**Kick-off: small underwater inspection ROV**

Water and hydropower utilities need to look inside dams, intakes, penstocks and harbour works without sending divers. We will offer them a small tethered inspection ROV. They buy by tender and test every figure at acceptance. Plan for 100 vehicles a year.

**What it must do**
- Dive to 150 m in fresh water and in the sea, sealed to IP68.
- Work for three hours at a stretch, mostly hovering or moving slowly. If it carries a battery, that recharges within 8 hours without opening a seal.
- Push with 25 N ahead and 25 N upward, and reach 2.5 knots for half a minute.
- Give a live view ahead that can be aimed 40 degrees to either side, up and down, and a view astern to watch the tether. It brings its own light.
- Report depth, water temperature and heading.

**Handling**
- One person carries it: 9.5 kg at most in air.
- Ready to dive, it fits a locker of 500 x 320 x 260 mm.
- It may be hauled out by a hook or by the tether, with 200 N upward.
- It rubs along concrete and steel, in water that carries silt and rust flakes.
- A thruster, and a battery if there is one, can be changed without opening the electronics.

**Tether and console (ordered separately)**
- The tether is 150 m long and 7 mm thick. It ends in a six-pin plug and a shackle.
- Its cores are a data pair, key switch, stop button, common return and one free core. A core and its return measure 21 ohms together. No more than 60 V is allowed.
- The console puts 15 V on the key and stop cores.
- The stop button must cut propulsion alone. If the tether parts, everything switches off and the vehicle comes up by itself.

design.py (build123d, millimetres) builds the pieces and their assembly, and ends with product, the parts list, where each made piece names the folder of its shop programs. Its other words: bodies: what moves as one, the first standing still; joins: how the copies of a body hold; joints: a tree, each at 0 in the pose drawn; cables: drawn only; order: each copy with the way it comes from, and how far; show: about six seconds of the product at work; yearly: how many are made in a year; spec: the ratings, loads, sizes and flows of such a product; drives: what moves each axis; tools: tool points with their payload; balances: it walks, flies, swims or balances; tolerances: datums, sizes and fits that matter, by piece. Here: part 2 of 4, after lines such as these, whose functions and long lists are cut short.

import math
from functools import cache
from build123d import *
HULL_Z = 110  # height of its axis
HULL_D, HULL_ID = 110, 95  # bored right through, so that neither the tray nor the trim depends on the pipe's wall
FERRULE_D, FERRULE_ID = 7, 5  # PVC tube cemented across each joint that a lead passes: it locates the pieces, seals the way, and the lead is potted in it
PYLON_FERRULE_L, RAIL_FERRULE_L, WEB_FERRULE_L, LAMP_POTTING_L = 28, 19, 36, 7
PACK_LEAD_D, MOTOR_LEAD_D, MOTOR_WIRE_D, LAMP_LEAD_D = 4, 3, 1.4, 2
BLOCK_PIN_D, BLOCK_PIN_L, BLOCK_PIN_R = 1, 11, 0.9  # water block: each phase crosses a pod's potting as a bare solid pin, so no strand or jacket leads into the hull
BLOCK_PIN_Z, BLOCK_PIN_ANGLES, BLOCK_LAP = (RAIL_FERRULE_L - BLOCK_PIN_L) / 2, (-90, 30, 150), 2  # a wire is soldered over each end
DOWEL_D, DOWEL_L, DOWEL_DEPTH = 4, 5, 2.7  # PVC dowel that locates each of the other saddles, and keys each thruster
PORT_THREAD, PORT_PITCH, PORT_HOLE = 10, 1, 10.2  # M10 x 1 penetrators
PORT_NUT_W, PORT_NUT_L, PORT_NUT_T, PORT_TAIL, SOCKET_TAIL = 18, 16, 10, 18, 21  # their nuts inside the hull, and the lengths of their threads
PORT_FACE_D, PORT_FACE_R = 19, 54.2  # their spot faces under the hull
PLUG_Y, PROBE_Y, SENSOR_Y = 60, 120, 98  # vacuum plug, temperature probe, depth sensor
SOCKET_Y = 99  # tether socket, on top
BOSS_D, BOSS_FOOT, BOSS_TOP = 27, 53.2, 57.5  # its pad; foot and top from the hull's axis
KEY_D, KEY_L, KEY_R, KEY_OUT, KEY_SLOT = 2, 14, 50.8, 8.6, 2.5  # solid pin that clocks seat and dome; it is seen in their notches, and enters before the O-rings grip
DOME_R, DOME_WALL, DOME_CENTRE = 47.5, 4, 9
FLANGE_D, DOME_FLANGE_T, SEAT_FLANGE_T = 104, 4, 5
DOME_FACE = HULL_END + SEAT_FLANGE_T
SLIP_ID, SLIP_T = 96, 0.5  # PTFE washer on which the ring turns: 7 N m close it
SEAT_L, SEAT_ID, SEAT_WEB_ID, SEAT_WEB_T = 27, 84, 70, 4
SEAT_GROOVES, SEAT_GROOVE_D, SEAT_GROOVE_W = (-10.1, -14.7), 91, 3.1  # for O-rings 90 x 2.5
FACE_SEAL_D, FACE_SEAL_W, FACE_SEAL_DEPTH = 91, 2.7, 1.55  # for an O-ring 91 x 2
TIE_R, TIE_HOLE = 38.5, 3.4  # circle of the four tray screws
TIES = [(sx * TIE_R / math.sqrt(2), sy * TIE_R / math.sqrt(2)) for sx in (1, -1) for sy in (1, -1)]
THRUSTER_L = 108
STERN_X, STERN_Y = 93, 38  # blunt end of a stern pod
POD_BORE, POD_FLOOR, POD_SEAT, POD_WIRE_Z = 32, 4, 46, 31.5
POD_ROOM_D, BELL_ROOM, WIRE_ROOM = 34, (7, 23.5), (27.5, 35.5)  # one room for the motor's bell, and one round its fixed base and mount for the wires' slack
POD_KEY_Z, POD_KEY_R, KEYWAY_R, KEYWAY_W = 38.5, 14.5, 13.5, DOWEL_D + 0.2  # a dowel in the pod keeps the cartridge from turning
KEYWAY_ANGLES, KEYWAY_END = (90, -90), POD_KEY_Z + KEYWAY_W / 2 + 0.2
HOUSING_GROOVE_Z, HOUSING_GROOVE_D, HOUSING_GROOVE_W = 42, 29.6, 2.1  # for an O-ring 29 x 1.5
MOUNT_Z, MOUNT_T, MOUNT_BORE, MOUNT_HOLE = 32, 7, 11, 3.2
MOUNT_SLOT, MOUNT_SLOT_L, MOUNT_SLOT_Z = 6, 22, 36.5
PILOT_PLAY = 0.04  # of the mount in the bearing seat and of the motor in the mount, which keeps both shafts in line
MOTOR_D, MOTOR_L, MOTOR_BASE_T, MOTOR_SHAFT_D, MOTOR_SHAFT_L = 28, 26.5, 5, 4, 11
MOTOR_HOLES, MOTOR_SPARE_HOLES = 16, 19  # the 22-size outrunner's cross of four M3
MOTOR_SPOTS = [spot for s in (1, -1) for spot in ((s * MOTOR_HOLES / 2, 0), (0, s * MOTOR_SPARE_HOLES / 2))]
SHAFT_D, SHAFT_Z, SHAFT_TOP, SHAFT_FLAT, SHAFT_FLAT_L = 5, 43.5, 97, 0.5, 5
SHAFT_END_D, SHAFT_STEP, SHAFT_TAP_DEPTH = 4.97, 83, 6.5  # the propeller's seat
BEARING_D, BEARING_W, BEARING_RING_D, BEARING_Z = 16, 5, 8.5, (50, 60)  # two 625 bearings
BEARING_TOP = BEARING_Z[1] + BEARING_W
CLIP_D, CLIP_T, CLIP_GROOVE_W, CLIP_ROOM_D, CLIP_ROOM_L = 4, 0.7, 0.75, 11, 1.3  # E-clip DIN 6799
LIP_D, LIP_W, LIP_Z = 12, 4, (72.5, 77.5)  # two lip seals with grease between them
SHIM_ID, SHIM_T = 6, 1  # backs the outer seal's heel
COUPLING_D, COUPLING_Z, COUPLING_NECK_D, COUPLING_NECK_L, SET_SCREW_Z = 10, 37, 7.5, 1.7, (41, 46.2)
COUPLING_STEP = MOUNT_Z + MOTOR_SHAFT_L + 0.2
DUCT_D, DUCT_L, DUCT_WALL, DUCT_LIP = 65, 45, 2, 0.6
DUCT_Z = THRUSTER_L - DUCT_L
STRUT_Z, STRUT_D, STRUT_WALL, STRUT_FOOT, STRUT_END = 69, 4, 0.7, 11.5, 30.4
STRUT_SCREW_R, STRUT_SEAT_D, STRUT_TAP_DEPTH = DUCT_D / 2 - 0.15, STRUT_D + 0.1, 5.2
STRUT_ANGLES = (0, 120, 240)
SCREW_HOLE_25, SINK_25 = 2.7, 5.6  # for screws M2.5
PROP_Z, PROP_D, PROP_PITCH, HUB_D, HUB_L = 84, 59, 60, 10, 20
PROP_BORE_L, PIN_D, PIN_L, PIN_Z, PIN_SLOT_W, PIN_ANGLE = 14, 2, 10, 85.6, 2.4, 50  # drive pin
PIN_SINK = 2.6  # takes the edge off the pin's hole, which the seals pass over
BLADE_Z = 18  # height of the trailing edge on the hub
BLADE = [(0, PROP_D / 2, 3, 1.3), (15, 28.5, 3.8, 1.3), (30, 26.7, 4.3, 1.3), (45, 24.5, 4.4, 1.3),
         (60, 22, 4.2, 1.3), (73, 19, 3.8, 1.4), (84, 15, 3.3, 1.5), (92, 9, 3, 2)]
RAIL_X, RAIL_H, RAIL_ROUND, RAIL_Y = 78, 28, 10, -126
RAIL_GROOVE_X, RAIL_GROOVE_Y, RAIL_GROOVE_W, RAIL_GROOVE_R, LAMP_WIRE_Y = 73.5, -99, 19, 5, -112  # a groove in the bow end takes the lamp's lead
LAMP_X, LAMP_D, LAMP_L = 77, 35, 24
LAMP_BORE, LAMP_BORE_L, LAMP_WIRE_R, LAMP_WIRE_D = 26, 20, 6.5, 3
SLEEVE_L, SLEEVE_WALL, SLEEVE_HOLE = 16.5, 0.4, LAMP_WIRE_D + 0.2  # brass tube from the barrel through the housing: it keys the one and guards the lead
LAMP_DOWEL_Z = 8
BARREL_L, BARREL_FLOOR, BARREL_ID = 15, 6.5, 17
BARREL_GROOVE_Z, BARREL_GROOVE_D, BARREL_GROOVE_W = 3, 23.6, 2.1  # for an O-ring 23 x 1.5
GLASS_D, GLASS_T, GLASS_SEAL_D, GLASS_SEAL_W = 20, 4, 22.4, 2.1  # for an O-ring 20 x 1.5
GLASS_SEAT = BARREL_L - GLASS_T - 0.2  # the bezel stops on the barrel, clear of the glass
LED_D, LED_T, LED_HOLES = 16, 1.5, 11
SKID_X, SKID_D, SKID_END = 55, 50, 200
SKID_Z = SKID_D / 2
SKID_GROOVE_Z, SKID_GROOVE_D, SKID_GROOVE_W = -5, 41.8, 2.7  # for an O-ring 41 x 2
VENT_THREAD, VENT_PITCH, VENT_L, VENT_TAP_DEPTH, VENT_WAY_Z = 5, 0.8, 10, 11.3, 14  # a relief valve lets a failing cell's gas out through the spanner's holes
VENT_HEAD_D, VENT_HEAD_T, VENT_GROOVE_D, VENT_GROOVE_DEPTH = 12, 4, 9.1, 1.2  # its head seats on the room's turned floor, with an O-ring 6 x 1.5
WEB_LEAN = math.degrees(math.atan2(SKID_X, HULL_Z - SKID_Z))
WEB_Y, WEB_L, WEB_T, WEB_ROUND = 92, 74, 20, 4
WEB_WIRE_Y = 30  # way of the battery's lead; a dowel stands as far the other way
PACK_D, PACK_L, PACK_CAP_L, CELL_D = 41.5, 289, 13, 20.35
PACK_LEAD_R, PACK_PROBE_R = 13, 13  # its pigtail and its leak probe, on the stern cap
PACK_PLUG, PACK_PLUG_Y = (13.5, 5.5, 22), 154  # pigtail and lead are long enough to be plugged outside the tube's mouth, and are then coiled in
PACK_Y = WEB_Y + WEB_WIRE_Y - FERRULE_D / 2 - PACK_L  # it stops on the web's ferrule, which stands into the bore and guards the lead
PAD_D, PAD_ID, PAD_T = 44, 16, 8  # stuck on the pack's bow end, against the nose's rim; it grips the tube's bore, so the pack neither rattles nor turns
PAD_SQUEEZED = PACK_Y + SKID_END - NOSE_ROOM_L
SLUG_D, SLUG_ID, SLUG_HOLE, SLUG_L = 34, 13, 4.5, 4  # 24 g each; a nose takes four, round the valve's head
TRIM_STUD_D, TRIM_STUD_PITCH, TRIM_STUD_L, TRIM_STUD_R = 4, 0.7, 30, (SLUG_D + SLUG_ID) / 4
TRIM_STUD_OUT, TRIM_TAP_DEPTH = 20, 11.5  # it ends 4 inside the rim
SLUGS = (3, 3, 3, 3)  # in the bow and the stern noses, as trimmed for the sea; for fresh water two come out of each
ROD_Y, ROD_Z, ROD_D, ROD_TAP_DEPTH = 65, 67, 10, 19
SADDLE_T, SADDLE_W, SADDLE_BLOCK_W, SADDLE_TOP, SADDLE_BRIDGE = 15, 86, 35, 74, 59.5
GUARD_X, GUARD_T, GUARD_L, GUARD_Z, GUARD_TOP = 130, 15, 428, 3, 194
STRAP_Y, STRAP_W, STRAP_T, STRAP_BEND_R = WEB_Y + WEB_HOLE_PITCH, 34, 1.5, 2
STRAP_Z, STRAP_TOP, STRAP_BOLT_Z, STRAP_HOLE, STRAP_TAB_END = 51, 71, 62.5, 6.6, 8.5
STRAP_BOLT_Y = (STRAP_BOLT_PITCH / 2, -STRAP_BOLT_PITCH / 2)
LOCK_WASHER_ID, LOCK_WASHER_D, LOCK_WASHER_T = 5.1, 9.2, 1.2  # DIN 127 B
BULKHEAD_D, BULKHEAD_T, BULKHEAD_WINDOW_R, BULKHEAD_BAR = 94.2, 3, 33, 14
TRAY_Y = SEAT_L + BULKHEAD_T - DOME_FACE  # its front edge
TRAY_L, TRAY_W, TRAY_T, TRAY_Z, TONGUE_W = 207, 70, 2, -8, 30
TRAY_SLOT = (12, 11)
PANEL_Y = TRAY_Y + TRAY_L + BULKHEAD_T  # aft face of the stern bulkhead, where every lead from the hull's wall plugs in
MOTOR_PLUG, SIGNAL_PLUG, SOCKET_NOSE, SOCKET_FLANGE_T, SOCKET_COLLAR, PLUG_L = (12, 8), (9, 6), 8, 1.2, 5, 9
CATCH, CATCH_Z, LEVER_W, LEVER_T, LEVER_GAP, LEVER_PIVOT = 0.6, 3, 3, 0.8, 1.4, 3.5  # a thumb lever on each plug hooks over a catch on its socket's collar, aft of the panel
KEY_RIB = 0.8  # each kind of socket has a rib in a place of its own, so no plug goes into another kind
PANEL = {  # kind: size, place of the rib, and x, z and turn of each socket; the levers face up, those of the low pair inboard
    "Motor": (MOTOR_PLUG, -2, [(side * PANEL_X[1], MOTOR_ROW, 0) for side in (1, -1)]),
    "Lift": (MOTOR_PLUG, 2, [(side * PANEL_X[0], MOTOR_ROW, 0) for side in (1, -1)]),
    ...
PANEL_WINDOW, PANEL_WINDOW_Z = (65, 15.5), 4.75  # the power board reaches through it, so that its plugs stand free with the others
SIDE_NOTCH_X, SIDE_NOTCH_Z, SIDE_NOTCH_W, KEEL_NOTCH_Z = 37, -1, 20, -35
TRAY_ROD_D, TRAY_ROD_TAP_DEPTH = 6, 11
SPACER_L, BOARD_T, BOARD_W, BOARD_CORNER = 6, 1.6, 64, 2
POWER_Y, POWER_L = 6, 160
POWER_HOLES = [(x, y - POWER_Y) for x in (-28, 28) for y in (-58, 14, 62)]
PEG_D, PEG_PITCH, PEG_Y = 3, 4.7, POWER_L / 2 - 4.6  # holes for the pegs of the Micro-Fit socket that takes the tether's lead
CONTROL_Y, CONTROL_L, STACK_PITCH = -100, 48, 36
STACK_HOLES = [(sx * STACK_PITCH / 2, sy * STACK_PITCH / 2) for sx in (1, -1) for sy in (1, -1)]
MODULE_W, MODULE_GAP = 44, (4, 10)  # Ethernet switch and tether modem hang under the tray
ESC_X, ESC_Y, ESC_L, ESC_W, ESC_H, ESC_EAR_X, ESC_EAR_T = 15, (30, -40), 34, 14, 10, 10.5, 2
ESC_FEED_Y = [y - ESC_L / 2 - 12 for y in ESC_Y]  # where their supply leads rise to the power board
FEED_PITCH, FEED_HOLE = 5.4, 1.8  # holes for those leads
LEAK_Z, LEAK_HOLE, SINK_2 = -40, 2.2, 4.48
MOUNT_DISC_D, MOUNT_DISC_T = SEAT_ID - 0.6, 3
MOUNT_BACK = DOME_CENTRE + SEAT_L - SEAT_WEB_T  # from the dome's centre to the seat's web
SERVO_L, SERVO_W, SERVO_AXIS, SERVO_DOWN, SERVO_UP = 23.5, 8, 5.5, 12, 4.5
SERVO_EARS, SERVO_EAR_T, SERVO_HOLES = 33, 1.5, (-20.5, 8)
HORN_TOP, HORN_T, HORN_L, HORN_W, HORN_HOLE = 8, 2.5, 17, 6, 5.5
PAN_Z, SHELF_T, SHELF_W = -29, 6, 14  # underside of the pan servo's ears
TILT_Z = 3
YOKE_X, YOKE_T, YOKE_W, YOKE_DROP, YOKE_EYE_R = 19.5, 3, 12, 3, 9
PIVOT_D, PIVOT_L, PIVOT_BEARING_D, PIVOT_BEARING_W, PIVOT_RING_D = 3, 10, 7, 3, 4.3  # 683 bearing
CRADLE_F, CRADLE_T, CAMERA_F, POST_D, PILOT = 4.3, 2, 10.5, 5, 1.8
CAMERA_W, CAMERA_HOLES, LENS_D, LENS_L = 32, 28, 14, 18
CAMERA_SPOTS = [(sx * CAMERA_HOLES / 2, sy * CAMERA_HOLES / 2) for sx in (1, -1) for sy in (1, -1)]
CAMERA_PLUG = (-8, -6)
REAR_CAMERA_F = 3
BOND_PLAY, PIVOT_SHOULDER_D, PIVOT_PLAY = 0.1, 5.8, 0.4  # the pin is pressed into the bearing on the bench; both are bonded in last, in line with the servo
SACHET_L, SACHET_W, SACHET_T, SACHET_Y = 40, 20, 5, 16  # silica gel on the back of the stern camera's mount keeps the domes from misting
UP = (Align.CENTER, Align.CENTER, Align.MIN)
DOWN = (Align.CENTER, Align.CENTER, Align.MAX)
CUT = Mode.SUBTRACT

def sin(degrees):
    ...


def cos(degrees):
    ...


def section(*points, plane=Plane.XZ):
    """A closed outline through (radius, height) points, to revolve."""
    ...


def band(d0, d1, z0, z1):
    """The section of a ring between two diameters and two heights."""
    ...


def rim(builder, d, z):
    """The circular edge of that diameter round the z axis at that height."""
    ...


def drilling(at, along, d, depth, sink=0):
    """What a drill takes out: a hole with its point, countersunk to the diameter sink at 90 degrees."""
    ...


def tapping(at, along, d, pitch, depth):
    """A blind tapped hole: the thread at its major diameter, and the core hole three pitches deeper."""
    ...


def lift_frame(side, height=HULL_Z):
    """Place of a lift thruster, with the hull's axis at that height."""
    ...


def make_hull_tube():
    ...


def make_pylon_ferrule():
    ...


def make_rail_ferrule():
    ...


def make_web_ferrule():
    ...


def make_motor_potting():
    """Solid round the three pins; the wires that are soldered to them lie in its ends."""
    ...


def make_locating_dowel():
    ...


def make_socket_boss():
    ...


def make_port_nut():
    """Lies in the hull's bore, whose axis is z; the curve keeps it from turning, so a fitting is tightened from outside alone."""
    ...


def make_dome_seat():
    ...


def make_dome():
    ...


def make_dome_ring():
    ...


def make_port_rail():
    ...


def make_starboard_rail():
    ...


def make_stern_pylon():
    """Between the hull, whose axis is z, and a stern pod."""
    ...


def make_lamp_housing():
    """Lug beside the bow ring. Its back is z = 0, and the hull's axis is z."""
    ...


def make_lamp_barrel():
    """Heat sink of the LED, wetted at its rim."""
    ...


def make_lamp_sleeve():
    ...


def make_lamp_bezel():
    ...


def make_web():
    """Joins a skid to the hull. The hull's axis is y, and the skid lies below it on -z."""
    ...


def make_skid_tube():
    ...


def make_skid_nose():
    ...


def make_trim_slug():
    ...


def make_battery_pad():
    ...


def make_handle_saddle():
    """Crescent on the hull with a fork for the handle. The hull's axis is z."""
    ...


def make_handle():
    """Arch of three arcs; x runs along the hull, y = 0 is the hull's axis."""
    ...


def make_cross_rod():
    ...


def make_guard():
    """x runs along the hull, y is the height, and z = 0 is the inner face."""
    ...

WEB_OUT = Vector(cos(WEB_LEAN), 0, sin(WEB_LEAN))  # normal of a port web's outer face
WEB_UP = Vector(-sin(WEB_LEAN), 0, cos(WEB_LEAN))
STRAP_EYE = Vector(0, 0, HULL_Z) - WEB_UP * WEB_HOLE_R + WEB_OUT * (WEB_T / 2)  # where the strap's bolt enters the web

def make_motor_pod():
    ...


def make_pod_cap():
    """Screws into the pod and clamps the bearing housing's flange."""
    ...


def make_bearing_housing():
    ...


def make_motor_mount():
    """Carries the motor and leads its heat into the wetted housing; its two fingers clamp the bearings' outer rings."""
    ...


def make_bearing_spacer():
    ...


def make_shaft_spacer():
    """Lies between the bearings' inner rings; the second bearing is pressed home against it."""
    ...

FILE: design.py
def make_coupling():
    with BuildPart() as coupling:
        revolve(band(MOTOR_SHAFT_D, COUPLING_D, COUPLING_Z + COUPLING_NECK_L, BEARING_Z[0] - 0.8), Axis.Z)
        revolve(band(MOTOR_SHAFT_D, COUPLING_NECK_D, COUPLING_Z, BEARING_Z[0]), Axis.Z)  # clears the motor's screws, and bears on the inner ring only
        revolve(band(0, SHAFT_D, COUPLING_STEP, BEARING_Z[0]), Axis.Z, mode=CUT)
        chamfer(rim(coupling, COUPLING_D, BEARING_Z[0] - 0.8) + rim(coupling, SHAFT_D, BEARING_Z[0]), 0.3)
        for z in SET_SCREW_Z:
            with Locations(Plane((0, 0, z), z_dir=(1, 0, 0))):
                Cylinder(1.5, COUPLING_D, align=UP, mode=CUT)
    return coupling.part


def make_propeller_shaft():
    with BuildPart() as shaft:
        revolve(band(0, SHAFT_D, SHAFT_Z, SHAFT_STEP), Axis.Z)
        revolve(band(0, SHAFT_END_D, SHAFT_STEP, SHAFT_TOP), Axis.Z)
        revolve(band(CLIP_D, SHAFT_D + 1, BEARING_TOP, BEARING_TOP + CLIP_GROOVE_W), Axis.Z, mode=CUT)
        chamfer(rim(shaft, SHAFT_D, SHAFT_Z) + rim(shaft, SHAFT_END_D, SHAFT_TOP), 0.4)
        add(tapping((0, 0, SHAFT_TOP), (0, 0, -1), 2.5, 0.45, SHAFT_TAP_DEPTH), mode=CUT)
        with Locations((SHAFT_D / 2 - SHAFT_FLAT, 0, SHAFT_Z)):  # flat for the set screw
            Box(2, SHAFT_D, SHAFT_FLAT_L, align=(Align.MIN, Align.CENTER, Align.MIN), mode=CUT)
        for side in (1, -1):
            add(drilling((side * SHAFT_D / 2, 0, PIN_Z), (-side, 0, 0), PIN_D, SHAFT_D / 2 + 0.5, PIN_SINK), mode=CUT)
    return shaft.part


def blade_height(angle):
    """Height of the blade's mean surface on the hub, so many degrees ahead of the trailing edge."""
    return BLADE_Z - PROP_PITCH * angle / 360


@cache
def make_propeller(hand=1, drilled=True):
    """hand 1 is left-handed. The pin's slot runs along x."""
    with BuildPart() as blade:
        for angle, reach, root, edge in BLADE:
            z = blade_height(angle)
            with BuildSketch(Plane.XZ.rotated((0, 0, angle - PIN_ANGLE))):
                Polygon((4, z - root / 2), (reach, z - edge / 2), (reach, z + edge / 2), (4, z + root / 2), align=None)
        loft()
    with BuildPart() as propeller:
        Cylinder(HUB_D / 2, HUB_L, align=UP)
        with PolarLocations(0, 3):
            add(blade.part)
        Box(HUB_D + 0.4, PIN_SLOT_W, PIN_Z + PIN_D / 2 - PROP_Z, align=UP, mode=CUT)
        if drilled:
            add(drilling((0, 0, 0), (0, 0, 1), SHAFT_D, PROP_BORE_L), mode=CUT)
            add(drilling((0, 0, HUB_L), (0, 0, -1), SCREW_HOLE_25, HUB_L - PROP_BORE_L, SINK_25), mode=CUT)
        if hand < 0:
            mirror(about=Plane.XZ, mode=Mode.REPLACE)
    return propeller.part


def make_left_propeller():
    return make_propeller(1)


def make_right_propeller():
    return make_propeller(-1)


def make_duct():
    bore, flare = DUCT_D / 2 - DUCT_WALL, DUCT_D / 2 - DUCT_LIP
    with BuildPart() as duct:
        revolve(section((flare, DUCT_Z), (DUCT_D / 2, DUCT_Z), (DUCT_D / 2, THRUSTER_L), (flare - 0.3, THRUSTER_L), (bore, THRUSTER_L - 4), (bore, DUCT_Z + 3.5)), Axis.Z)
        for angle in STRUT_ANGLES:
            way = Vector(cos(angle), sin(angle), 0)
            add(drilling(way * STRUT_SCREW_R + Vector(0, 0, STRUT_Z), -way, SCREW_HOLE_25, 3, SINK_25), mode=CUT)
    return duct.part


def make_duct_strut():
    with BuildPart() as strut:
        revolve(band(STRUT_D - 2 * STRUT_WALL, STRUT_D, STRUT_FOOT, STRUT_END), Axis.Z)
    return strut.part


# ======================================================================== Tray and boards
def bulkhead_disc():
    """With the holes of the tray's screws and the slot for its tongue."""
    with BuildSketch(mode=Mode.PRIVATE) as disc:
        Circle(BULKHEAD_D / 2)
        with Locations(*TIES):
            Circle(TIE_HOLE / 2, mode=CUT)
        with Locations((0, TRAY_Z + TRAY_T / 2)):
            Rectangle(TONGUE_W + 0.4, TRAY_T + 0.4, mode=CUT)
    return disc.sketch


def make_bow_bulkhead(drilled=True):
    with BuildPart() as bulkhead:
        with BuildSketch(mode=Mode.PRIVATE) as windows:
            Circle(BULKHEAD_WINDOW_R)
            with Locations((0, TRAY_Z + TRAY_T / 2)):
                Rectangle(BULKHEAD_D, BULKHEAD_BAR, mode=CUT)
            fillet(windows.vertices().filter_by(lambda v: abs(abs(v.Y - TRAY_Z - TRAY_T / 2) - BULKHEAD_BAR / 2) < 1e-6), 3)
        with BuildSketch():
            add(bulkhead_disc())
            add(windows.sketch, mode=CUT)
        extrude(amount=BULKHEAD_T)
        if drilled:
            add(drilling((0, LEAK_Z, BULKHEAD_T), (0, 0, -1), LEAK_HOLE, BULKHEAD_T + 1, SINK_2), mode=CUT)  # for the leak probe's screw
    return bulkhead.part


def make_stern_bulkhead():
    """The plug panel: with the stern seat out, every lead from the hull is unplugged here, and the tray slides out at the bow."""
    with BuildPart() as bulkhead:
        with BuildSketch():
            add(bulkhead_disc())
            with Locations((0, PANEL_WINDOW_Z)):
                RectangleRounded(*PANEL_WINDOW, 2, mode=CUT)
            for (width, height), _, places in PANEL.values():
                with Locations(*[Location((x, z), turn) for x, z, turn in places]):
                    Rectangle(width + 0.2, height + 0.2, mode=CUT)
            with Locations((BULKHEAD_D / 2, SIDE_NOTCH_Z), (-BULKHEAD_D / 2, SIDE_NOTCH_Z)):  # slide over the leads that lie along the wall
                RectangleRounded(BULKHEAD_D - 2 * SIDE_NOTCH_X, SIDE_NOTCH_W, 2, mode=CUT)
            with Locations((0, KEEL_NOTCH_Z)):  # slides over the vacuum plug's nut
                RectangleRounded(PORT_NUT_W + 2, BULKHEAD_D, 2, align=(Align.CENTER, Align.MAX), mode=CUT)
        extrude(amount=BULKHEAD_T)
    return bulkhead.part


def make_tray_rod():
    with BuildPart() as rod:
        Cylinder(TRAY_ROD_D / 2, TRAY_L, align=UP)
        add(tapping((0, 0, 0), (0, 0, 1), 3, 0.5, TRAY_ROD_TAP_DEPTH), mode=CUT)
        add(tapping((0, 0, TRAY_L), (0, 0, -1), 3, 0.5, TRAY_ROD_TAP_DEPTH), mode=CUT)
    return rod.part


ESC_SPOTS = [(side * ESC_X, y) for y in ESC_Y for side in (1, -1)]
ESC_EARS = [(ESC_EAR_X, 0), (-ESC_EAR_X, 0)]
TRAY_HOLES = [(x, POWER_Y + y) for x, y in POWER_HOLES] + [(x, CONTROL_Y + y) for x, y in STACK_HOLES] + [(x + ex, y + ey) for x, y in ESC_SPOTS for ex, ey in ESC_EARS]


def make_tray():
    """Spreads the speed controllers' heat; its tongues sit in the bulkheads."""
    with BuildPart() as tray:
        with BuildSketch():
            with Locations((0, TRAY_Y + TRAY_L / 2)):
                Rectangle(TRAY_W, TRAY_L - 0.2)
                RectangleRounded(TONGUE_W, TRAY_L + 2 * BULKHEAD_T - 2, 1)
            with Locations(*[(side * ESC_X, y + 2) for side in (1, -1) for y in ESC_FEED_Y]):
                RectangleRounded(*TRAY_SLOT, 3, mode=CUT)
            with Locations(*TRAY_HOLES):
                Circle(1.7, mode=CUT)
        extrude(amount=TRAY_T)
    return tray.part


def bare_board(length, holes):
    with BuildPart() as board:
        with BuildSketch():
            RectangleRounded(BOARD_W, length, BOARD_CORNER)
            with Locations(*holes):
                Circle(1.6, mode=CUT)
        extrude(amount=BOARD_T)
    return board.part


def make_power_board():
    with BuildPart() as board:
        add(bare_board(POWER_L, POWER_HOLES))
        with Locations(*[(side * ESC_X, y - POWER_Y) for side in (1, -1) for y in ESC_FEED_Y]), GridLocations(FEED_PITCH, 0, 2, 1):
            Hole(FEED_HOLE / 2)
        with Locations((0, PEG_Y)), GridLocations(PEG_PITCH, 0, 2, 1):
            Hole(PEG_D / 2)
    return board.part


def make_control_board():
    return bare_board(CONTROL_L, STACK_HOLES)


# ======================================================================== Camera head
def make_bow_camera_mount():
    """Black disc behind the bow dome, with a shelf for the pan servo. The dome's centre is the origin, and +y runs aft."""
    tip = -SERVO_HOLES[1] - 3.5
    with BuildPart() as mount:
        with BuildSketch(Plane.XZ.offset(-MOUNT_BACK)):
            Circle(MOUNT_DISC_D / 2)
            with Locations(*TIES):
                Circle(TIE_HOLE / 2, mode=CUT)
            with Locations((0, 8)):  # way of the servos' leads
                SlotOverall(34, 16, mode=CUT)
            with Locations((-12, -18)):  # way of the camera's lead
                Circle(5, mode=CUT)
        extrude(amount=MOUNT_DISC_T)
        with BuildSketch(Plane.XY.offset(PAN_Z)):
            with Locations((0, tip)):
                Rectangle(SHELF_W, MOUNT_BACK - tip, align=(Align.CENTER, Align.MIN))
            with Locations((0, SERVO_L / 2 - SERVO_AXIS)):
                Rectangle(SERVO_W + 0.5, SERVO_L + 0.5, mode=CUT)
            with Locations(*[(0, -x) for x in SERVO_HOLES]):
                Circle(PILOT / 2, mode=CUT)
        extrude(amount=-SHELF_T)
    return mount.part


def make_pan_yoke():
    floor = PAN_Z + HORN_TOP
    low, outer = floor - YOKE_DROP, YOKE_X + YOKE_T
    with BuildPart() as yoke:
        with BuildSketch(Plane.XZ):  # cranked bar: its ends lie lower, under the camera's screws
            half = [(HORN_L / 2 + 1, floor), (HORN_L / 2 + 2, low), (outer, low), (outer, low + 4), (HORN_L / 2 + 3, low + 4), (HORN_L / 2 + 1, floor + YOKE_T)]
            Polygon(*half, *[(-x, z) for x, z in reversed(half)], align=None)
        extrude(amount=YOKE_W / 2, both=True)
        for start, thickness in ((YOKE_X, YOKE_T), (-outer - 1, YOKE_T + 1)):
            with BuildSketch(Plane.YZ.offset(start)):
                Polygon((-YOKE_W / 2, low), (YOKE_W / 2, low), (YOKE_EYE_R, TILT_Z), (-YOKE_EYE_R, TILT_Z), align=None)
                with Locations((0, TILT_Z)):
                    Circle(YOKE_EYE_R)
            extrude(amount=thickness)
        for side in (1, -1):
            add(drilling((side * HORN_HOLE, 0, floor + YOKE_T), (0, 0, -1), 2.2, YOKE_T + 1, SINK_2), mode=CUT)
            add(drilling((outer, side * HORN_HOLE, TILT_Z), (-1, 0, 0), 2.2, YOKE_T + 1), mode=CUT)
        with Locations(Plane((-outer - 1, 0, TILT_Z), z_dir=(1, 0, 0))):
            Cylinder(PIVOT_SHOULDER_D / 2, YOKE_T + 1, align=UP, mode=CUT)
            Cylinder((PIVOT_BEARING_D + BOND_PLAY) / 2, PIVOT_BEARING_W, align=UP, mode=CUT)
    return yoke.part


def make_tilt_cradle():
    """Carries the camera in front and the tilt servo behind it. The tilt axis is x, and +y runs aft."""
    ears = YOKE_X - HORN_TOP
    posts = [(-SERVO_HOLES[1] - 3, -SERVO_AXIS - 0.25), (SERVO_L - SERVO_AXIS + 0.25, -SERVO_HOLES[0] + 3)]
    with BuildPart() as cradle:
        with BuildSketch(Plane.XZ.offset(CRADLE_F)):
            RectangleRounded(CAMERA_HOLES + POST_D, CAMERA_HOLES + POST_D, POST_D / 2)
            with Locations((ears - 6, 0)):
                Rectangle(6, posts[1][1], align=Align.MIN)
            with Locations((CAMERA_PLUG[0] + 1.5, CAMERA_PLUG[1])):
                RectangleRounded(11, 9, 2, mode=CUT)
        extrude(amount=CRADLE_T)
        with BuildSketch(Plane.XZ.offset(CRADLE_F)):
            with Locations(*CAMERA_SPOTS):
                Circle(POST_D / 2)
        extrude(amount=CAMERA_F - CRADLE_F)
        for low, high in posts:
            with Locations((ears - 6, -CRADLE_F, low)):
                Box(6, CRADLE_F + SERVO_W / 2, high - low, align=Align.MIN)
        with BuildSketch(Plane.YZ.offset(0.5 - YOKE_X)):
            Circle(CRADLE_F)
            with Locations((-CRADLE_F - CRADLE_T, 0)):
                Rectangle(CRADLE_F + CRADLE_T, 2 * CRADLE_F, align=(Align.MIN, Align.CENTER))
        extrude(amount=6)
        add(drilling((-YOKE_X, 0, 0), (1, 0, 0), PIVOT_D + PIVOT_PLAY, 7), mode=CUT)
        for x in SERVO_HOLES:
            add(drilling((ears, 0, -x), (-1, 0, 0), PILOT, 6.5), mode=CUT)
        for x, z in CAMERA_SPOTS:
            add(drilling((x, -CAMERA_F, z), (0, 1, 0), PILOT, CAMERA_F - CRADLE_F), mode=CUT)
    return cradle.part


def make_stern_camera_mount():
    """Black disc behind the stern dome, with a post under each corner of the camera."""
    top = MOUNT_BACK + REAR_CAMERA_F
    with BuildPart() as mount:
        with BuildSketch():
            Circle(MOUNT_DISC_D / 2)
            with Locations(*TIES):
                Circle(TIE_HOLE / 2, mode=CUT)
            with Locations(CAMERA_PLUG):
                Circle(5, mode=CUT)
        extrude(amount=MOUNT_DISC_T)
        with Locations(*CAMERA_SPOTS):
            Cone(POST_D / 2 + 1.5, POST_D / 2, top, align=UP)
        for x, y in CAMERA_SPOTS:
            add(drilling((x, y, top), (0, 0, -1), PILOT, 6.5), mode=CUT)
    return mount.part


# ======================================================================== Bought units
def make_motor_stator():
    """Outrunner 2214, mounted by its base; z = 0 is the mounting face."""
    with BuildPart() as stator:
        revolve(band(MOTOR_SHAFT_D + 0.2, MOTOR_D, -MOTOR_BASE_T, 0), Axis.Z)
        revolve(band(MOTOR_SHAFT_D + 0.2, MOUNT_BORE - PILOT_PLAY, 0, 1.5), Axis.Z)  # pilot
        revolve(band(MOTOR_SHAFT_D + 0.2, 9, 2.5 - MOTOR_L, 0), Axis.Z)  # bearing tube
        with BuildSketch(Plane.XY.offset(-MOTOR_BASE_T - 2.5)):  # twelve wound teeth
            Circle(11)
            Circle(4, mode=CUT)
            with PolarLocations(9.5, 12):
                Rectangle(6, 1, mode=CUT)
        extrude(amount=-14)
        with Locations(*MOTOR_SPOTS):
            Cylinder(1.5, MOTOR_BASE_T, align=DOWN, mode=CUT)
    return stator.part


def make_motor_rotor():
    with BuildPart() as rotor:
        revolve(band(22.5, MOTOR_D, -MOTOR_L, -MOTOR_BASE_T - 1), Axis.Z)  # steel ring with magnets
        revolve(band(0, MOTOR_D, -MOTOR_L, 2 - MOTOR_L), Axis.Z)
        revolve(band(0, MOTOR_SHAFT_D, -MOTOR_L, MOTOR_SHAFT_L), Axis.Z)
        chamfer(rim(rotor, MOTOR_D, -MOTOR_L), 1)
        with Locations((0, 0, -MOTOR_L)), PolarLocations(8, 5):
            Cylinder(2.5, 2, align=UP, mode=CUT)
        with Locations((MOTOR_SHAFT_D / 2 - SHAFT_FLAT, 0, 4)):
            Box(2, MOTOR_SHAFT_D, MOTOR_SHAFT_L, align=(Align.MIN, Align.CENTER, Align.MIN), mode=CUT)
    return rotor.part


def make_lip_seal():
    r, outer = SHAFT_D / 2, LIP_D / 2
    with BuildPart() as seal:
        revolve(section((r + 0.5, 0), (outer, 0), (outer, LIP_W), (outer - 0.9, LIP_W), (outer - 0.9, 1.2), (r + 1.3, 1.2), (r + 1, 3.6), (r + 0.4, 3.6), (r, 2.9)), Axis.Z)
    return seal.part


def make_servo_case():
    """z = 0 is the underside of the ears, and the output turns about z."""
    middle = SERVO_AXIS - SERVO_L / 2
    with BuildPart() as case:
        with BuildSketch(Plane.XY.offset(-SERVO_DOWN)):
            with Locations((middle, 0)):
                RectangleRounded(SERVO_L, SERVO_W, 0.6)
        extrude(amount=SERVO_DOWN + SERVO_UP)
        with BuildSketch():
            with Locations((middle, 0)):
                RectangleRounded(SERVO_EARS, SERVO_W, 1)
            with Locations(*[(x, 0) for x in SERVO_HOLES]):
                Circle(1.15, mode=CUT)
        extrude(amount=SERVO_EAR_T)
        with Locations((0, 0, SERVO_UP)):
            Hole(2.05, 3)
    return case.part


def make_servo_output():
    """Spline with its aluminium two-arm horn."""
    with BuildPart() as output:
        revolve(band(0, 4, SERVO_UP - 2.9, HORN_TOP), Axis.Z)
        with BuildSketch(Plane.XY.offset(HORN_TOP)):
            SlotOverall(HORN_L, HORN_W, rotation=90)
            with Locations((0, HORN_HOLE), (0, -HORN_HOLE)):
                Circle(1, mode=CUT)
        extrude(amount=-HORN_T)
    return output.part

def make_camera():
    """Board camera 32 x 32 with an M12 x 0.5 lens; z = 0 is the board's back."""
    with BuildPart() as camera:
        with BuildSketch():
            RectangleRounded(CAMERA_W, CAMERA_W, 1.5)
            with Locations(*CAMERA_SPOTS):
                Circle(1.15, mode=CUT)
        extrude(amount=BOARD_T)
        Box(16, 16, BOARD_T + 5, align=UP)
        revolve(band(0, LENS_D - 2, 0, LENS_L), Axis.Z)
        revolve(band(0, LENS_D, LENS_L - 4, LENS_L), Axis.Z)
        revolve(section((0, LENS_L - 0.6), (3.5, LENS_L - 1.4), (5.5, LENS_L), (0, LENS_L)), Axis.Z, mode=CUT)
        with Locations((11.5, 0, BOARD_T), (-11.5, 0, BOARD_T)):
            Box(4, 9, 1.2, align=UP)
        with Locations(CAMERA_PLUG):  # keyed socket for supply and Ethernet
            Box(7, 4, 3.5, align=DOWN)
    return camera.part


def make_led_module():
    with BuildPart() as led:
        with BuildSketch():
            Circle(LED_D / 2)
            with Locations((0, LED_HOLES / 2), (0, -LED_HOLES / 2)):
                Circle(1.1, mode=CUT)
            with Locations((-LED_D / 2 + 0.5, 0)):  # notch with the two solder pads
                Circle(2.4, mode=CUT)
        extrude(amount=LED_T)
        revolve(section((0, 0), (3.3, 0), (3.3, LED_T + 0.8), (2, LED_T + 1.9), (0, LED_T + 2.2)), Axis.Z)
    return led.part


def make_lamp_glass():
    with BuildPart() as glass:
        Cylinder(GLASS_D / 2, GLASS_T, align=UP)
        chamfer(glass.edges().filter_by(GeomType.CIRCLE), 0.2)
    return glass.part


def make_battery_pack():
    """Eight 20700 cells, two abreast, between two round end caps; the protection board lies along them."""
    with BuildPart() as pack:
        with BuildSketch():
            SlotCenterToCenter(CELL_D, CELL_D + 0.4)
        extrude(amount=PACK_L)
        revolve(band(0, PACK_D, 0, PACK_CAP_L), Axis.Z)
        revolve(band(0, PACK_D, PACK_L - PACK_CAP_L, PACK_L), Axis.Z)
    return pack.part


def make_pack_plug():
    """XT30 2+2, both halves mated."""
    with BuildPart() as plug:
        Box(*PACK_PLUG)
        chamfer(plug.edges().filter_by(Axis.Z).group_by(Axis.X)[0], 1.5)
    return plug.part


def make_relief_valve():
    """z = 0 is the seat of its head."""
    with BuildPart() as valve:
        revolve(band(0, VENT_HEAD_D, 0, VENT_HEAD_T), Axis.Z)
        revolve(band(VENT_THREAD, VENT_GROOVE_D, 0, VENT_GROOVE_DEPTH), Axis.Z, mode=CUT)
        revolve(shank(VENT_THREAD, VENT_L), Axis.Z)
        chamfer(rim(valve, VENT_HEAD_D, VENT_HEAD_T), 0.5)
        extrude(hexagon(4, VENT_HEAD_T), -2, mode=CUT)
    return valve.part


def make_speed_controller():
    """On an aluminium base with two ears; z = 0 is the base."""
    with BuildPart() as esc:
        with BuildSketch():
            RectangleRounded(ESC_W, ESC_L, 1.5)
        extrude(amount=ESC_H)
        chamfer(esc.edges().group_by(Axis.Z)[-1], 0.8)
        with BuildSketch():
            SlotCenterToCenter(2 * ESC_EAR_X, 7)
            with Locations(*ESC_EARS):
                Circle(1.6, mode=CUT)
        extrude(amount=ESC_EAR_T)
    return esc.part


def module_board(parts):
    """A bought board with its sockets and chips: x, y, length, width, height."""
    with BuildPart() as module:
        with BuildSketch():
            RectangleRounded(MODULE_W, MODULE_W, 2)
            with Locations(*STACK_HOLES):
                Circle(1.6, mode=CUT)
        extrude(amount=BOARD_T)
        for x, y, length, width, height in parts:
            with Locations((x, y, BOARD_T)):
                Box(length, width, height, align=UP)
    return module.part


def make_ethernet_switch():
    return module_board([(0, 0, 12, 12, 1.5), (-7, 19.5, 9, 5, 5), (-7, -19.5, 9, 5, 5), (7, -19.5, 9, 5, 5), (19.5, 0, 5, 9, 5), (-13, 0, 7, 16, 4)])


def make_tether_modem():
    return module_board([(0, 0, 14, 14, 2), (-7, -19.5, 9, 5, 5), (7, 19.5, 9, 5, 5), (-7, 19.5, 9, 5, 5), (-13, 0, 8, 10, 7), (14, 0, 7, 12, 5)])


def plug_nose(kind, play=0):
    """The section of a plug's nose, with the groove for its socket's rib."""
    (width, height), rib_x, _ = PANEL[kind]
    with BuildSketch(mode=Mode.PRIVATE) as nose:
        Rectangle(width - 2.4 - play, height - 2.4 - play)
        with Locations((rib_x, height / 2 - 1.2)):
            Rectangle(KEY_RIB + play, 2 * KEY_RIB + play, mode=CUT)
    return nose.sketch


def lever_section(height, *points):
    """An outline on the lever's side of a plug or socket, through (distance from that side, z) points."""
    return section(*[(-height / 2 - out, z) for out, z in points], plane=Plane.YZ)


@cache
def panel_socket(kind):
    """Snaps into a window of the stern bulkhead, whose aft face is z = 0."""
    (width, height), back = PANEL[kind][0], -BULKHEAD_T - 0.1
    with BuildPart() as socket:
        Box(width, height, SOCKET_NOSE, align=DOWN)
        Box(width + 2, height + 2, SOCKET_FLANGE_T, align=UP)
        Box(width, height, SOCKET_COLLAR, align=UP)
        for side in (1, -1):
            extrude(section((side * width / 2, back), (side * (width / 2 + CATCH), back), (side * width / 2, back - 3)), height / 4, both=True)
        extrude(Pos(0, 0, SOCKET_COLLAR) * plug_nose(kind), 1 - PLUG_L, mode=CUT)
        extrude(lever_section(height, (0, CATCH_Z), (CATCH, CATCH_Z), (0, CATCH_Z + 3 * CATCH)), LEVER_W / 2, both=True)
    return socket.part


@cache
def lead_plug(kind):
    """z = 0 lies on its socket's collar. Pressing the lever's tail lifts its hook off the catch."""
    (width, height), hook, back = PANEL[kind][0], CATCH_Z - SOCKET_COLLAR - 0.1, LEVER_GAP + LEVER_T
    tip, root = hook - 1.5, LEVER_PIVOT + 0.3
    with BuildPart() as plug:
        Box(width, height, PLUG_L, align=UP)
        chamfer(plug.edges().group_by(Axis.Z)[-1], 0.6)
        extrude(plug_nose(kind, 0.1), 2 - PLUG_L)
        extrude(lever_section(height, (0, root), (0, root - 0.6), (LEVER_GAP, root - 0.6), (LEVER_GAP, hook), (0.05, hook), (0.05, hook - 0.5), (CATCH, tip), (back, tip),
                              (back, root), (back + LEVER_T, PLUG_L), (back, PLUG_L), (LEVER_GAP, root)), LEVER_W / 2, both=True)
        with Locations((0, height / 2, PLUG_L - 1.5)):  # grip
            Box(width - 2, 1.2, 1)
    return plug.part


def penetrator(flats, height, tail):
    """Hexagon and M10 x 1 tail of a hull fitting, with the groove for its O-ring 11 x 1.5; z = 0 is the seat."""
    with BuildPart() as body:
        with BuildSketch():
            RegularPolygon(flats / 2, 6, major_radius=False)
        extrude(amount=height)
        revolve(section((0, 0), (flats * 0.6, 0), (flats * 0.6, height - 1.2), (flats / 2 - 0.3, height), (0, height)), Axis.Z, mode=Mode.INTERSECT)
        revolve(band(0, PORT_THREAD, -tail, 0), Axis.Z)
        revolve(band(10.6, 14.6, 0, 1.2), Axis.Z, mode=CUT)
        chamfer(rim(body, PORT_THREAD, -tail), 0.6)
    return body.part


def make_tether_socket():
    with BuildPart() as socket:
        add(penetrator(15.5, 6, SOCKET_TAIL))
        revolve(band(0, 11.5, 6, 9), Axis.Z)
        revolve(band(0, 13, 9, 16), Axis.Z)
        for z in (10, 11.5, 13, 14.5):  # thread of the plug's locking sleeve
            revolve(section((7, z - 0.7), (7, z + 0.7), (6, z)), Axis.Z, mode=CUT)
        revolve(band(0, 10, 10, 16), Axis.Z, mode=CUT)
        with Locations((0, 0, 10)), PolarLocations(2.8, 6):
            Cylinder(0.5, 4.5, align=UP)
        with Locations((0, 4.8, 10)):  # key
            Box(1.5, 1.2, 6, align=UP)
    return socket.part


def make_depth_sensor():
    with BuildPart() as sensor:
        add(penetrator(15.5, 6, PORT_TAIL))
        revolve(band(0, 4, 4, 6), Axis.Z, mode=CUT)  # gel-filled pressure port
    return sensor.part


def make_temperature_probe():
    with BuildPart() as probe:
        add(penetrator(15.5, 5, PORT_TAIL))
        Cylinder(2, 12, align=UP)
        fillet(rim(probe, 4, 12), 1.5)
    return probe.part


def make_vacuum_plug():
    with BuildPart() as plug:
        add(penetrator(15.5, 5, PORT_TAIL))
    return plug.part


def make_desiccant_sachet():
    """z = 0 is its adhesive back. It is renewed whenever the hull has been open."""
    with BuildPart() as sachet:
        with BuildSketch():
            RectangleRounded(SACHET_L, SACHET_W, 3)
        extrude(amount=SACHET_T)
        fillet(sachet.edges().group_by(Axis.Z)[-1], 2)
    return sachet.part


def make_leak_probe():
    with BuildPart() as probe:
        with BuildSketch():
            RectangleRounded(22, 7, 1.5)
            Circle(LEAK_HOLE / 2, mode=CUT)
        extrude(amount=BOARD_T)
        with Locations((7, 0, BOARD_T), (-7, 0, BOARD_T)):  # sponges over the two electrodes
            Box(6, 6, 2.5, align=UP)
    return probe.part


# ======================================================================== Standard parts
HEX_KEY = {2: 1.5, 3: 2.5}


def hexagon(flats, z):
    with BuildSketch(Plane.XY.offset(z)) as sketch:
        RegularPolygon(flats / 2, 6, major_radius=False)
    return sketch.sketch


def shank(d, length):
    return section((0, 0), (d / 2, 0), (d / 2, 0.12 * d - length), (0.38 * d, -length), (0, -length))


@cache
def cap_screw(d, length):
    """ISO 4762"""
    head = {2: 3.8, 3: 5.5}[d]
    with BuildPart() as screw:
        revolve(shank(d, length), Axis.Z)
        Cylinder(head / 2, d, align=UP)
        chamfer(rim(screw, head, d), 0.1 * d)
        extrude(hexagon(HEX_KEY[d], d), -0.55 * d, mode=CUT)
    return screw.part


@cache
def sunk_screw(d, length):
    """ISO 10642"""
    with BuildPart() as screw:
        revolve(shank(d, length), Axis.Z)
        revolve(section((0, 0), (1.12 * d, 0), (d / 2, -0.62 * d), (0, -0.62 * d)), Axis.Z)
        extrude(hexagon(0.62 * d, 0), -0.44 * d, mode=CUT)
    return screw.part


@cache
def button_screw(d, length):
    """ISO 7380"""
    head, height = {3: (5.7, 1.65), 6: (10.5, 3.3)}[d]
    with BuildPart() as screw:
        revolve(shank(d, length), Axis.Z)
        Cylinder(head / 2, height, align=UP)
        fillet(rim(screw, head, height), 0.8 * height)
        extrude(hexagon(d * 2 / 3, height), -0.6 * height, mode=CUT)
    return screw.part


@cache
def tapping_screw(d, length):
    with BuildPart() as screw:
        revolve(section((0, 0), (d / 2, 0), (d / 2, 0.8 * d - length), (0.2, -length), (0, -length)), Axis.Z)
        Cylinder(2.1, 1.8, align=UP)
        fillet(rim(screw, 4.2, 1.8), 0.8)
        with Locations((0, 0, 1.8)), PolarLocations(0, 2, angular_range=180):
            Box(2.2, 0.5, 1, align=DOWN, mode=CUT)
    return screw.part


def set_screw(d, length):
    """ISO 4026"""
    with BuildPart() as screw:
        revolve(shank(d, length), Axis.Z)
        extrude(hexagon(d / 2, 0), -0.39 * d, mode=CUT)
    return screw.part


@cache
def hex_nut(d):
    """ISO 4032"""
    flats, height = {2: (4, 1.6), 3: (5.5, 2.4), 4: (7, 3.2), 5: (8, 4.7), 6: (10, 5.2)}[d]
    edge = 0.12 * height
    with BuildPart() as nut:
        extrude(hexagon(flats, 0), height)
        revolve(section((d / 2, 0), (flats / 2, 0), (0.58 * flats, edge), (0.58 * flats, height - edge), (flats / 2, height), (d / 2, height)), Axis.Z, mode=Mode.INTERSECT)
    return nut.part


@cache
def lock_nut():
    """ISO 7040 M6, with its nylon insert"""
    with BuildPart() as nut:
        add(hex_nut(6))
        revolve(section((3, 5.2), (4.7, 5.2), (4, 7), (3, 7)), Axis.Z)
    return nut.part


@cache
def lock_washer():
    """DIN 127 B, pressed flat"""
    with BuildPart() as washer:
        revolve(band(LOCK_WASHER_ID, LOCK_WASHER_D, 0, LOCK_WASHER_T), Axis.Z)
        with Locations(Location((LOCK_WASHER_D / 2, 0, LOCK_WASHER_T / 2), (30, 0, 0))):
            Box(LOCK_WASHER_D / 2, 0.3, 4 * LOCK_WASHER_T, mode=CUT)
    return washer.part


@cache
def ring(bore, d, length):
    """A spacer, a bearing's ring or a threaded rod."""
    with BuildPart() as sleeve:
        revolve(band(bore, d, min(0, length), max(0, length)), Axis.Z)
    return sleeve.part


@cache
def dowel(d, length):
    """ISO 2338"""
    with BuildPart() as pin:
        Cylinder(d / 2, length, align=UP)
        chamfer(pin.edges().filter_by(GeomType.CIRCLE), 0.1 * d)
    return pin.part


@cache
def spring_pin(d, length):
    """ISO 8752, as fitted"""
    with BuildPart() as pin:
        revolve(band(0.6 * d, d, 0, length), Axis.Z)
        chamfer(rim(pin, d, 0) + rim(pin, d, length), 0.1 * d)
        Box(d, 0.1 * d, length, align=(Align.MIN, Align.CENTER, Align.MIN), mode=CUT)
    return pin.part


@cache
def o_ring(bore, cord, stretch=0):
    """As fitted: stretched by so much on its diameter."""
    with BuildPart() as seal:
        Torus((bore + stretch + cord) / 2, cord / 2)
    return seal.part


def e_clip():
    """DIN 6799 for a groove of 4; it opens toward +x."""
    with BuildPart() as clip:
        with BuildSketch():
            Circle(4.5)
            Circle(CLIP_D / 2, mode=CUT)
            Polygon((0, -1.67), (1.5, -1.67), (5, -2.4), (5, 2.4), (1.5, 1.67), (0, 1.67), align=None, mode=CUT)
        extrude(amount=CLIP_T)
    return clip.part


# ======================================================================== Places
def frame(origin, z_dir, x_dir=None):
    return Location(Plane(origin=origin, x_dir=x_dir, z_dir=z_dir))


def lifted(place, z, turn=0):
    return place * Pos(0, 0, z) * Rot(0, 0, turn)


def radial(place, angle, r, z):
    """A place whose z points away from the axis of place."""
    return place * Rot(0, 0, angle) * Pos(r, 0, z) * Rot(0, 90, 0)


def spot(place, x=0, y=0, z=0):
    return (place * Pos(x, y, z)).position


def way(place, x=0, y=0, z=1):
    return spot(place, x, y, z) - place.position


SIDES = (1, -1)  # port, starboard
ENDS = (-1, 1)  # bow, stern
AXIS = Pos(0, 0, HULL_Z)
DOMES = [frame((0, end * DOME_FACE, HULL_Z), (0, end, 0), (-end, 0, 0)) for end in ENDS]
THRUSTERS = [frame((side * STERN_X, STERN_Y, HULL_Z), (0, 1, 0), (-side, 0, 0)) for side in SIDES] + [Location(lift_frame(side)) for side in SIDES]
THRUSTER_NAMES = ["port thruster", "starboard thruster", "port lift", "starboard lift"]
HANDS = (1, -1, -1, 1)  # each pair turns opposite ways
DUCTS = [lifted(t, 0, hand * KEYWAY_ANGLES[0]) for t, hand in zip(THRUSTERS, HANDS)]
ROTORS = [lifted(t, 0, turn) for t, turn in zip(THRUSTERS, (32, 95, 20, -30))]
LAMPS = [frame((0, RAIL_Y, HULL_Z), (0, -1, 0), (side, 0, 0)) for side in SIDES]
BARRELS = [lamp * Pos(LAMP_X, 0, LAMP_L - LAMP_BORE_L) for lamp in LAMPS]
WEBS = [AXIS * Pos(0, end * WEB_Y, 0) * Rot(0, -side * WEB_LEAN, 0) for end in ENDS for side in SIDES]
SKIDS = [frame((side * SKID_X, 0, SKID_Z), (0, 1, 0), (side * WEB_UP.X, 0, WEB_UP.Z)) for side in SIDES]
SKID_ENDS = [frame((side * SKID_X, end * SKID_END, SKID_Z), (0, end, 0), (0.3 * side, 0, 1)) for end in ENDS for side in SIDES]
NOSE_FLOORS = [nose * Rot(180, 0, 0) for nose in SKID_ENDS]
TRIM_STUDS = [floor * Pos(0, -TRIM_STUD_R) for floor in NOSE_FLOORS]
PACK_ENDS = [frame((side * SKID_X, PACK_Y + PACK_L, SKID_Z), (0, 1, 0), (0, 0, 1)) for side in SIDES]
PACK_PROBES = [end * Pos(-PACK_PROBE_R, 0) * Rot(0, 0, 90) for end in PACK_ENDS]
PACK_PLUGS = [end * Pos(PACK_LEAD_R, 0, PACK_PLUG_Y - PACK_Y - PACK_L) * Rot(0, 90, 0) * Rot(-90, 0, 0) for end in PACK_ENDS]
POD_WAYS = [radial(t, 0, POD_ROOM_D / 2, POD_WIRE_Z) for t in THRUSTERS]
WEB_WAYS = [web * Pos(0, WEB_WIRE_Y, -HULL_ID / 2) * Rot(180, 0, 0) for web in WEBS[2:]]
LAMP_WAYS = [frame((side * HULL_ID / 2, LAMP_WIRE_Y, HULL_Z), (side, 0, 0)) for side in SIDES]
SADDLE_DOWELS = [*[radial(lamp, 0, HULL_D / 2, LAMP_DOWEL_Z) for lamp in LAMPS], *[web * Pos(0, -WEB_WIRE_Y, -HULL_D / 2) * Rot(180, 0, 0) for web in WEBS[:2]],
                 *[Pos(0, end * ROD_Y, HULL_Z + HULL_D / 2) for end in ENDS]]
DOWELS = [lifted(place, -DOWEL_L / 2) for place in SADDLE_DOWELS] + [radial(t, 0, POD_KEY_R, POD_KEY_Z) for t in THRUSTERS]
STRAPS = [Pos(0, end * STRAP_Y, 0) * Rot(0, 0, 90 - 90 * side) for end in ENDS for side in SIDES]
STRAP_EYES = [strap * frame(STRAP_EYE, WEB_OUT) for strap in STRAPS]
STRAP_BOLTS = [strap * frame((GUARD_X, y, STRAP_BOLT_Z), (1, 0, 0)) for strap in STRAPS for y in STRAP_BOLT_Y]
ROD_FEET = [frame((side * SADDLE_BLOCK_W / 2, end * ROD_Y, HULL_Z + ROD_Z), (side, 0, 0)) for end in ENDS for side in SIDES]
SOCKET = frame((0, SOCKET_Y, HULL_Z + BOSS_TOP), (0, 0, 1), (1, 0, 0))
PORTS = [frame((0, y, HULL_Z - PORT_FACE_R), (0, 0, -1), (1, 0, 0)) for y in (PLUG_Y, PROBE_Y, SENSOR_Y)]
PORT_NUTS = [frame((0, y, HULL_Z), (0, -1, 0), (up, 0, 0)) for y, up in ((SOCKET_Y, 1), (PLUG_Y, -1), (PROBE_Y, -1), (SENSOR_Y, -1))]
BULKHEADS = [frame((0, y, HULL_Z), (0, -1, 0), (1, 0, 0)) for y in (TRAY_Y, PANEL_Y)]
SOCKETS = {kind: [lifted(frame((x, PANEL_Y, HULL_Z + z), (0, 1, 0), (1, 0, 0)), 0, turn) for x, z, turn in places] for kind, (*_, places) in PANEL.items()}
LEAK = frame((0, TRAY_Y, HULL_Z + LEAK_Z), (0, 1, 0), (1, 0, 0))
UNDER = Rot(0, 180, 0)
ESCS = [AXIS * Pos(x, y, TRAY_Z) * UNDER for x, y in ESC_SPOTS]
STACK = [AXIS * Pos(x, CONTROL_Y + y, 0) for x, y in STACK_HOLES]
POWER_POSTS = [AXIS * Pos(x, POWER_Y + y, 0) for x, y in POWER_HOLES]
HEAD = Pos(0, -DOME_FACE - DOME_CENTRE, HULL_Z)
TILT = HEAD * Pos(0, 0, TILT_Z)
SERVOS = [HEAD * frame((0, 0, PAN_Z), (0, 0, 1), (0, -1, 0)), TILT * frame((YOKE_X - HORN_TOP, 0, 0), (1, 0, 0), (0, 0, -1))]
PIVOT = TILT * frame((-YOKE_X - YOKE_T - 1, 0, 0), (1, 0, 0))
STERN_MOUNT = lifted(DOMES[1], SEAT_WEB_T - SEAT_L)
CAMERAS = [TILT * frame((0, -CAMERA_F, 0), (0, -1, 0), (1, 0, 0)), lifted(DOMES[1], DOME_CENTRE + REAR_CAMERA_F)]

if __name__ == "__main__":
    once = cache(lambda make: make())
    assembly = Compound(children=[
        frame((0, 0, HULL_Z), (0, -1, 0), (1, 0, 0)) * make_hull_tube(),  # Hull tube-1
        lifted(SOCKET, BOSS_FOOT - BOSS_TOP) * make_socket_boss(),  # Socket boss-1
        AXIS * make_port_rail(),  # Port rail-1
        AXIS * make_starboard_rail(),  # Starboard rail-1
        *[frame((0, STERN_Y, HULL_Z), (0, 1, 0), (side, 0, 0)) * once(make_stern_pylon) for side in SIDES],  # Stern pylon
        *[lamp * once(make_lamp_housing) for lamp in LAMPS],  # Lamp housing
        *[web * once(make_web) for web in WEBS],  # Web
        *[skid * once(make_skid_tube) for skid in SKIDS],  # Skid tube
        *[frame((0, end * ROD_Y, HULL_Z), (0, -1, 0), (1, 0, 0)) * once(make_handle_saddle) for end in ENDS],  # Handle saddle
        frame((0, 0, HULL_Z), (1, 0, 0), (0, 1, 0)) * make_handle(),  # Handle-1
        *[place * once(make_locating_dowel) for place in DOWELS],  # Locating dowel
        *[place * once(make_pylon_ferrule) for place in POD_WAYS[:2]],  # Pylon ferrule
        *[place * once(make_rail_ferrule) for place in POD_WAYS[2:]],  # Rail ferrule
        *[place * once(make_web_ferrule) for place in WEB_WAYS],  # Web ferrule
        *[place * once(make_motor_potting) for place in POD_WAYS],  # Motor potting
        *[lifted(place, BLOCK_PIN_Z, a) * Pos(BLOCK_PIN_R, 0) * ring(0, BLOCK_PIN_D, BLOCK_PIN_L) for place in POD_WAYS for a in BLOCK_PIN_ANGLES],  # Phase pin
        *[place * ring(PACK_LEAD_D, FERRULE_ID, WEB_FERRULE_L) for place in WEB_WAYS],  # Pack potting
        *[place * ring(LAMP_LEAD_D, FERRULE_ID, LAMP_POTTING_L) for place in LAMP_WAYS],  # Lamp potting

        *[dome * once(make_dome_seat) for dome in DOMES],  # Dome seat
        *[dome * once(make_dome) for dome in DOMES],  # Dome
        *[dome * once(make_dome_ring) for dome in DOMES],  # Dome ring
        *[lifted(dome, DOME_FLANGE_T) * ring(SLIP_ID, FLANGE_D, SLIP_T) for dome in DOMES],  # Slip washer
        *[lifted(dome, z + SEAT_GROOVE_W / 2) * o_ring(90, 2.5, 0.5) for dome in DOMES for z in SEAT_GROOVES],  # Seat O-ring
        *[lifted(dome, -FACE_SEAL_DEPTH / 2) * o_ring(FACE_SEAL_D, 2) for dome in DOMES],  # Dome O-ring
        *[dome * Pos(0, KEY_R, KEY_OUT - KEY_L - SEAT_FLANGE_T) * dowel(KEY_D, KEY_L) for dome in DOMES],  # Seat dowel
        SOCKET * make_tether_socket(),  # Tether socket-1
        PORTS[0] * make_vacuum_plug(),  # Vacuum plug-1
        PORTS[1] * make_temperature_probe(),  # Temperature probe-1
        PORTS[2] * make_depth_sensor(),  # Depth sensor-1
        *[lifted(port, 0.6) * o_ring(11, 1.5) for port in [SOCKET] + PORTS],  # Port O-ring
        *[nut * once(make_port_nut) for nut in PORT_NUTS],  # Port nut

        *[t * once(make_motor_pod) for t in THRUSTERS],  # Motor pod
        *[t * once(make_pod_cap) for t in THRUSTERS],  # Pod cap
        *[d * once(make_bearing_housing) for d in DUCTS],  # Bearing housing
        *[lifted(t, HOUSING_GROOVE_Z + HOUSING_GROOVE_W / 2) * o_ring(29, 1.5, 0.3) for t in THRUSTERS],  # Pod O-ring
        *[lifted(t, z) * once(make_lip_seal) for t in THRUSTERS for z in LIP_Z],  # Lip seal
        *[lifted(t, LIP_Z[0] + LIP_W) * ring(SHIM_ID, LIP_D - 0.1, SHIM_T) for t in THRUSTERS],  # Seal shim
        *[r * once(make_motor_mount) for r in ROTORS],  # Motor mount
        *[lifted(r, MOUNT_Z) * once(make_motor_stator) for r in ROTORS],  # Motor stator
        *[lifted(r, MOUNT_Z) * once(make_motor_rotor) for r in ROTORS],  # Motor rotor
        *[r * Pos(s * MOTOR_HOLES / 2, 0, MOUNT_SLOT_Z) * button_screw(3, 8) for r in ROTORS for s in SIDES],  # Motor screw
        *[r * once(make_coupling) for r in ROTORS],  # Coupling
        *[radial(r, 0, d / 2 - SHAFT_FLAT + 3, z) * set_screw(3, 3) for r in ROTORS for d, z in zip((MOTOR_SHAFT_D, SHAFT_D), SET_SCREW_Z)],  # Set screw
        *[r * once(make_propeller_shaft) for r in ROTORS],  # Propeller shaft
        *[lifted(r, z) * ring(SHAFT_D, BEARING_RING_D, BEARING_W) for r in ROTORS for z in BEARING_Z],  # Shaft bearing inner
        *[lifted(r, z) * ring(BEARING_RING_D, BEARING_D, BEARING_W) for r in ROTORS for z in BEARING_Z],  # Shaft bearing outer
        *[lifted(r, BEARING_Z[0] + BEARING_W) * once(make_bearing_spacer) for r in ROTORS],  # Bearing spacer
        *[lifted(r, BEARING_Z[0] + BEARING_W) * once(make_shaft_spacer) for r in ROTORS],  # Shaft spacer
        *[lifted(r, BEARING_TOP) * once(e_clip) for r in ROTORS],  # Shaft clip
        *[radial(r, 0, -PIN_L / 2, PIN_Z) * spring_pin(PIN_D, PIN_L) for r in ROTORS],  # Drive pin
        *[lifted(r, PROP_Z) * make_left_propeller() for r, hand in zip(ROTORS, HANDS) if hand > 0],  # Left propeller
        *[lifted(r, PROP_Z) * make_right_propeller() for r, hand in zip(ROTORS, HANDS) if hand < 0],  # Right propeller
        *[lifted(r, PROP_Z + HUB_L) * sunk_screw(2.5, 12) for r in ROTORS],  # Propeller screw
        *[d * once(make_duct) for d in DUCTS],  # Duct
        *[radial(d, a, 0, STRUT_Z) * once(make_duct_strut) for d in DUCTS for a in STRUT_ANGLES],  # Duct strut
        *[radial(d, a, STRUT_SCREW_R, STRUT_Z) * sunk_screw(2.5, 25) for d in DUCTS for a in STRUT_ANGLES],  # Duct screw

        *[b * once(make_lamp_barrel) for b in BARRELS],  # Lamp barrel
        *[lifted(b, BARREL_GROOVE_Z + BARREL_GROOVE_W / 2) * o_ring(23, 1.5, 0.3) for b in BARRELS],  # Barrel O-ring
        *[b * Pos(-LAMP_WIRE_R, 0, BARREL_FLOOR - SLEEVE_L) * once(make_lamp_sleeve) for b in BARRELS],  # Lamp sleeve
        *[lifted(b, BARREL_FLOOR) * once(make_led_module) for b in BARRELS],  # LED module
        *[b * Pos(0, s * LED_HOLES / 2, BARREL_FLOOR + LED_T) * cap_screw(2, 6) for b in BARRELS for s in SIDES],  # LED screw
        *[lifted(b, GLASS_SEAT) * once(make_lamp_glass) for b in BARRELS],  # Lamp glass
        *[lifted(b, BARREL_L - GLASS_SEAL_W / 2) * o_ring(20, 1.5) for b in BARRELS],  # Glass O-ring
        *[lifted(b, BARREL_L) * once(make_lamp_bezel) for b in BARRELS],  # Lamp bezel

        *[end * once(make_skid_nose) for end in SKID_ENDS],  # Skid nose
        *[lifted(end, SKID_GROOVE_Z + SKID_GROOVE_W / 2) * o_ring(41, 2, 0.4) for end in SKID_ENDS],  # Skid O-ring
        *[lifted(skid, PACK_Y - (PAD_T + PAD_SQUEEZED) / 2) * once(make_battery_pad) for skid in SKIDS],  # Battery pad
        *[lifted(skid, PACK_Y) * once(make_battery_pack) for skid in SKIDS],  # Battery pack
        *[place * once(make_pack_plug) for place in PACK_PLUGS],  # Pack plug
        *[floor * once(make_relief_valve) for floor in NOSE_FLOORS],  # Relief valve
        *[lifted(floor, VENT_GROOVE_DEPTH / 2) * o_ring(6, 1.5) for floor in NOSE_FLOORS],  # Valve O-ring
        *[lifted(stud, TRIM_STUD_OUT) * ring(0, TRIM_STUD_D, -TRIM_STUD_L) for stud in TRIM_STUDS],  # Trim stud

        *[lifted(floor, i * SLUG_L) * once(make_trim_slug) for floor, count in zip(NOSE_FLOORS, SLUGS) for i in range(count)],  # Trim slug
        *[lifted(stud, count * SLUG_L) * hex_nut(TRIM_STUD_D) for stud, count in zip(TRIM_STUDS, SLUGS)],  # Trim nut

        *[frame((side * GUARD_X, 0, 0), (side, 0, 0), (0, side, 0)) * once(make_guard) for side in SIDES],  # Guard
        *[lifted(foot, 30 - SADDLE_BLOCK_W / 2) * ring(0, 5, -60) for foot in ROD_FEET[::2]],  # Handle stud
        *[foot * once(make_cross_rod) for foot in ROD_FEET],  # Cross rod
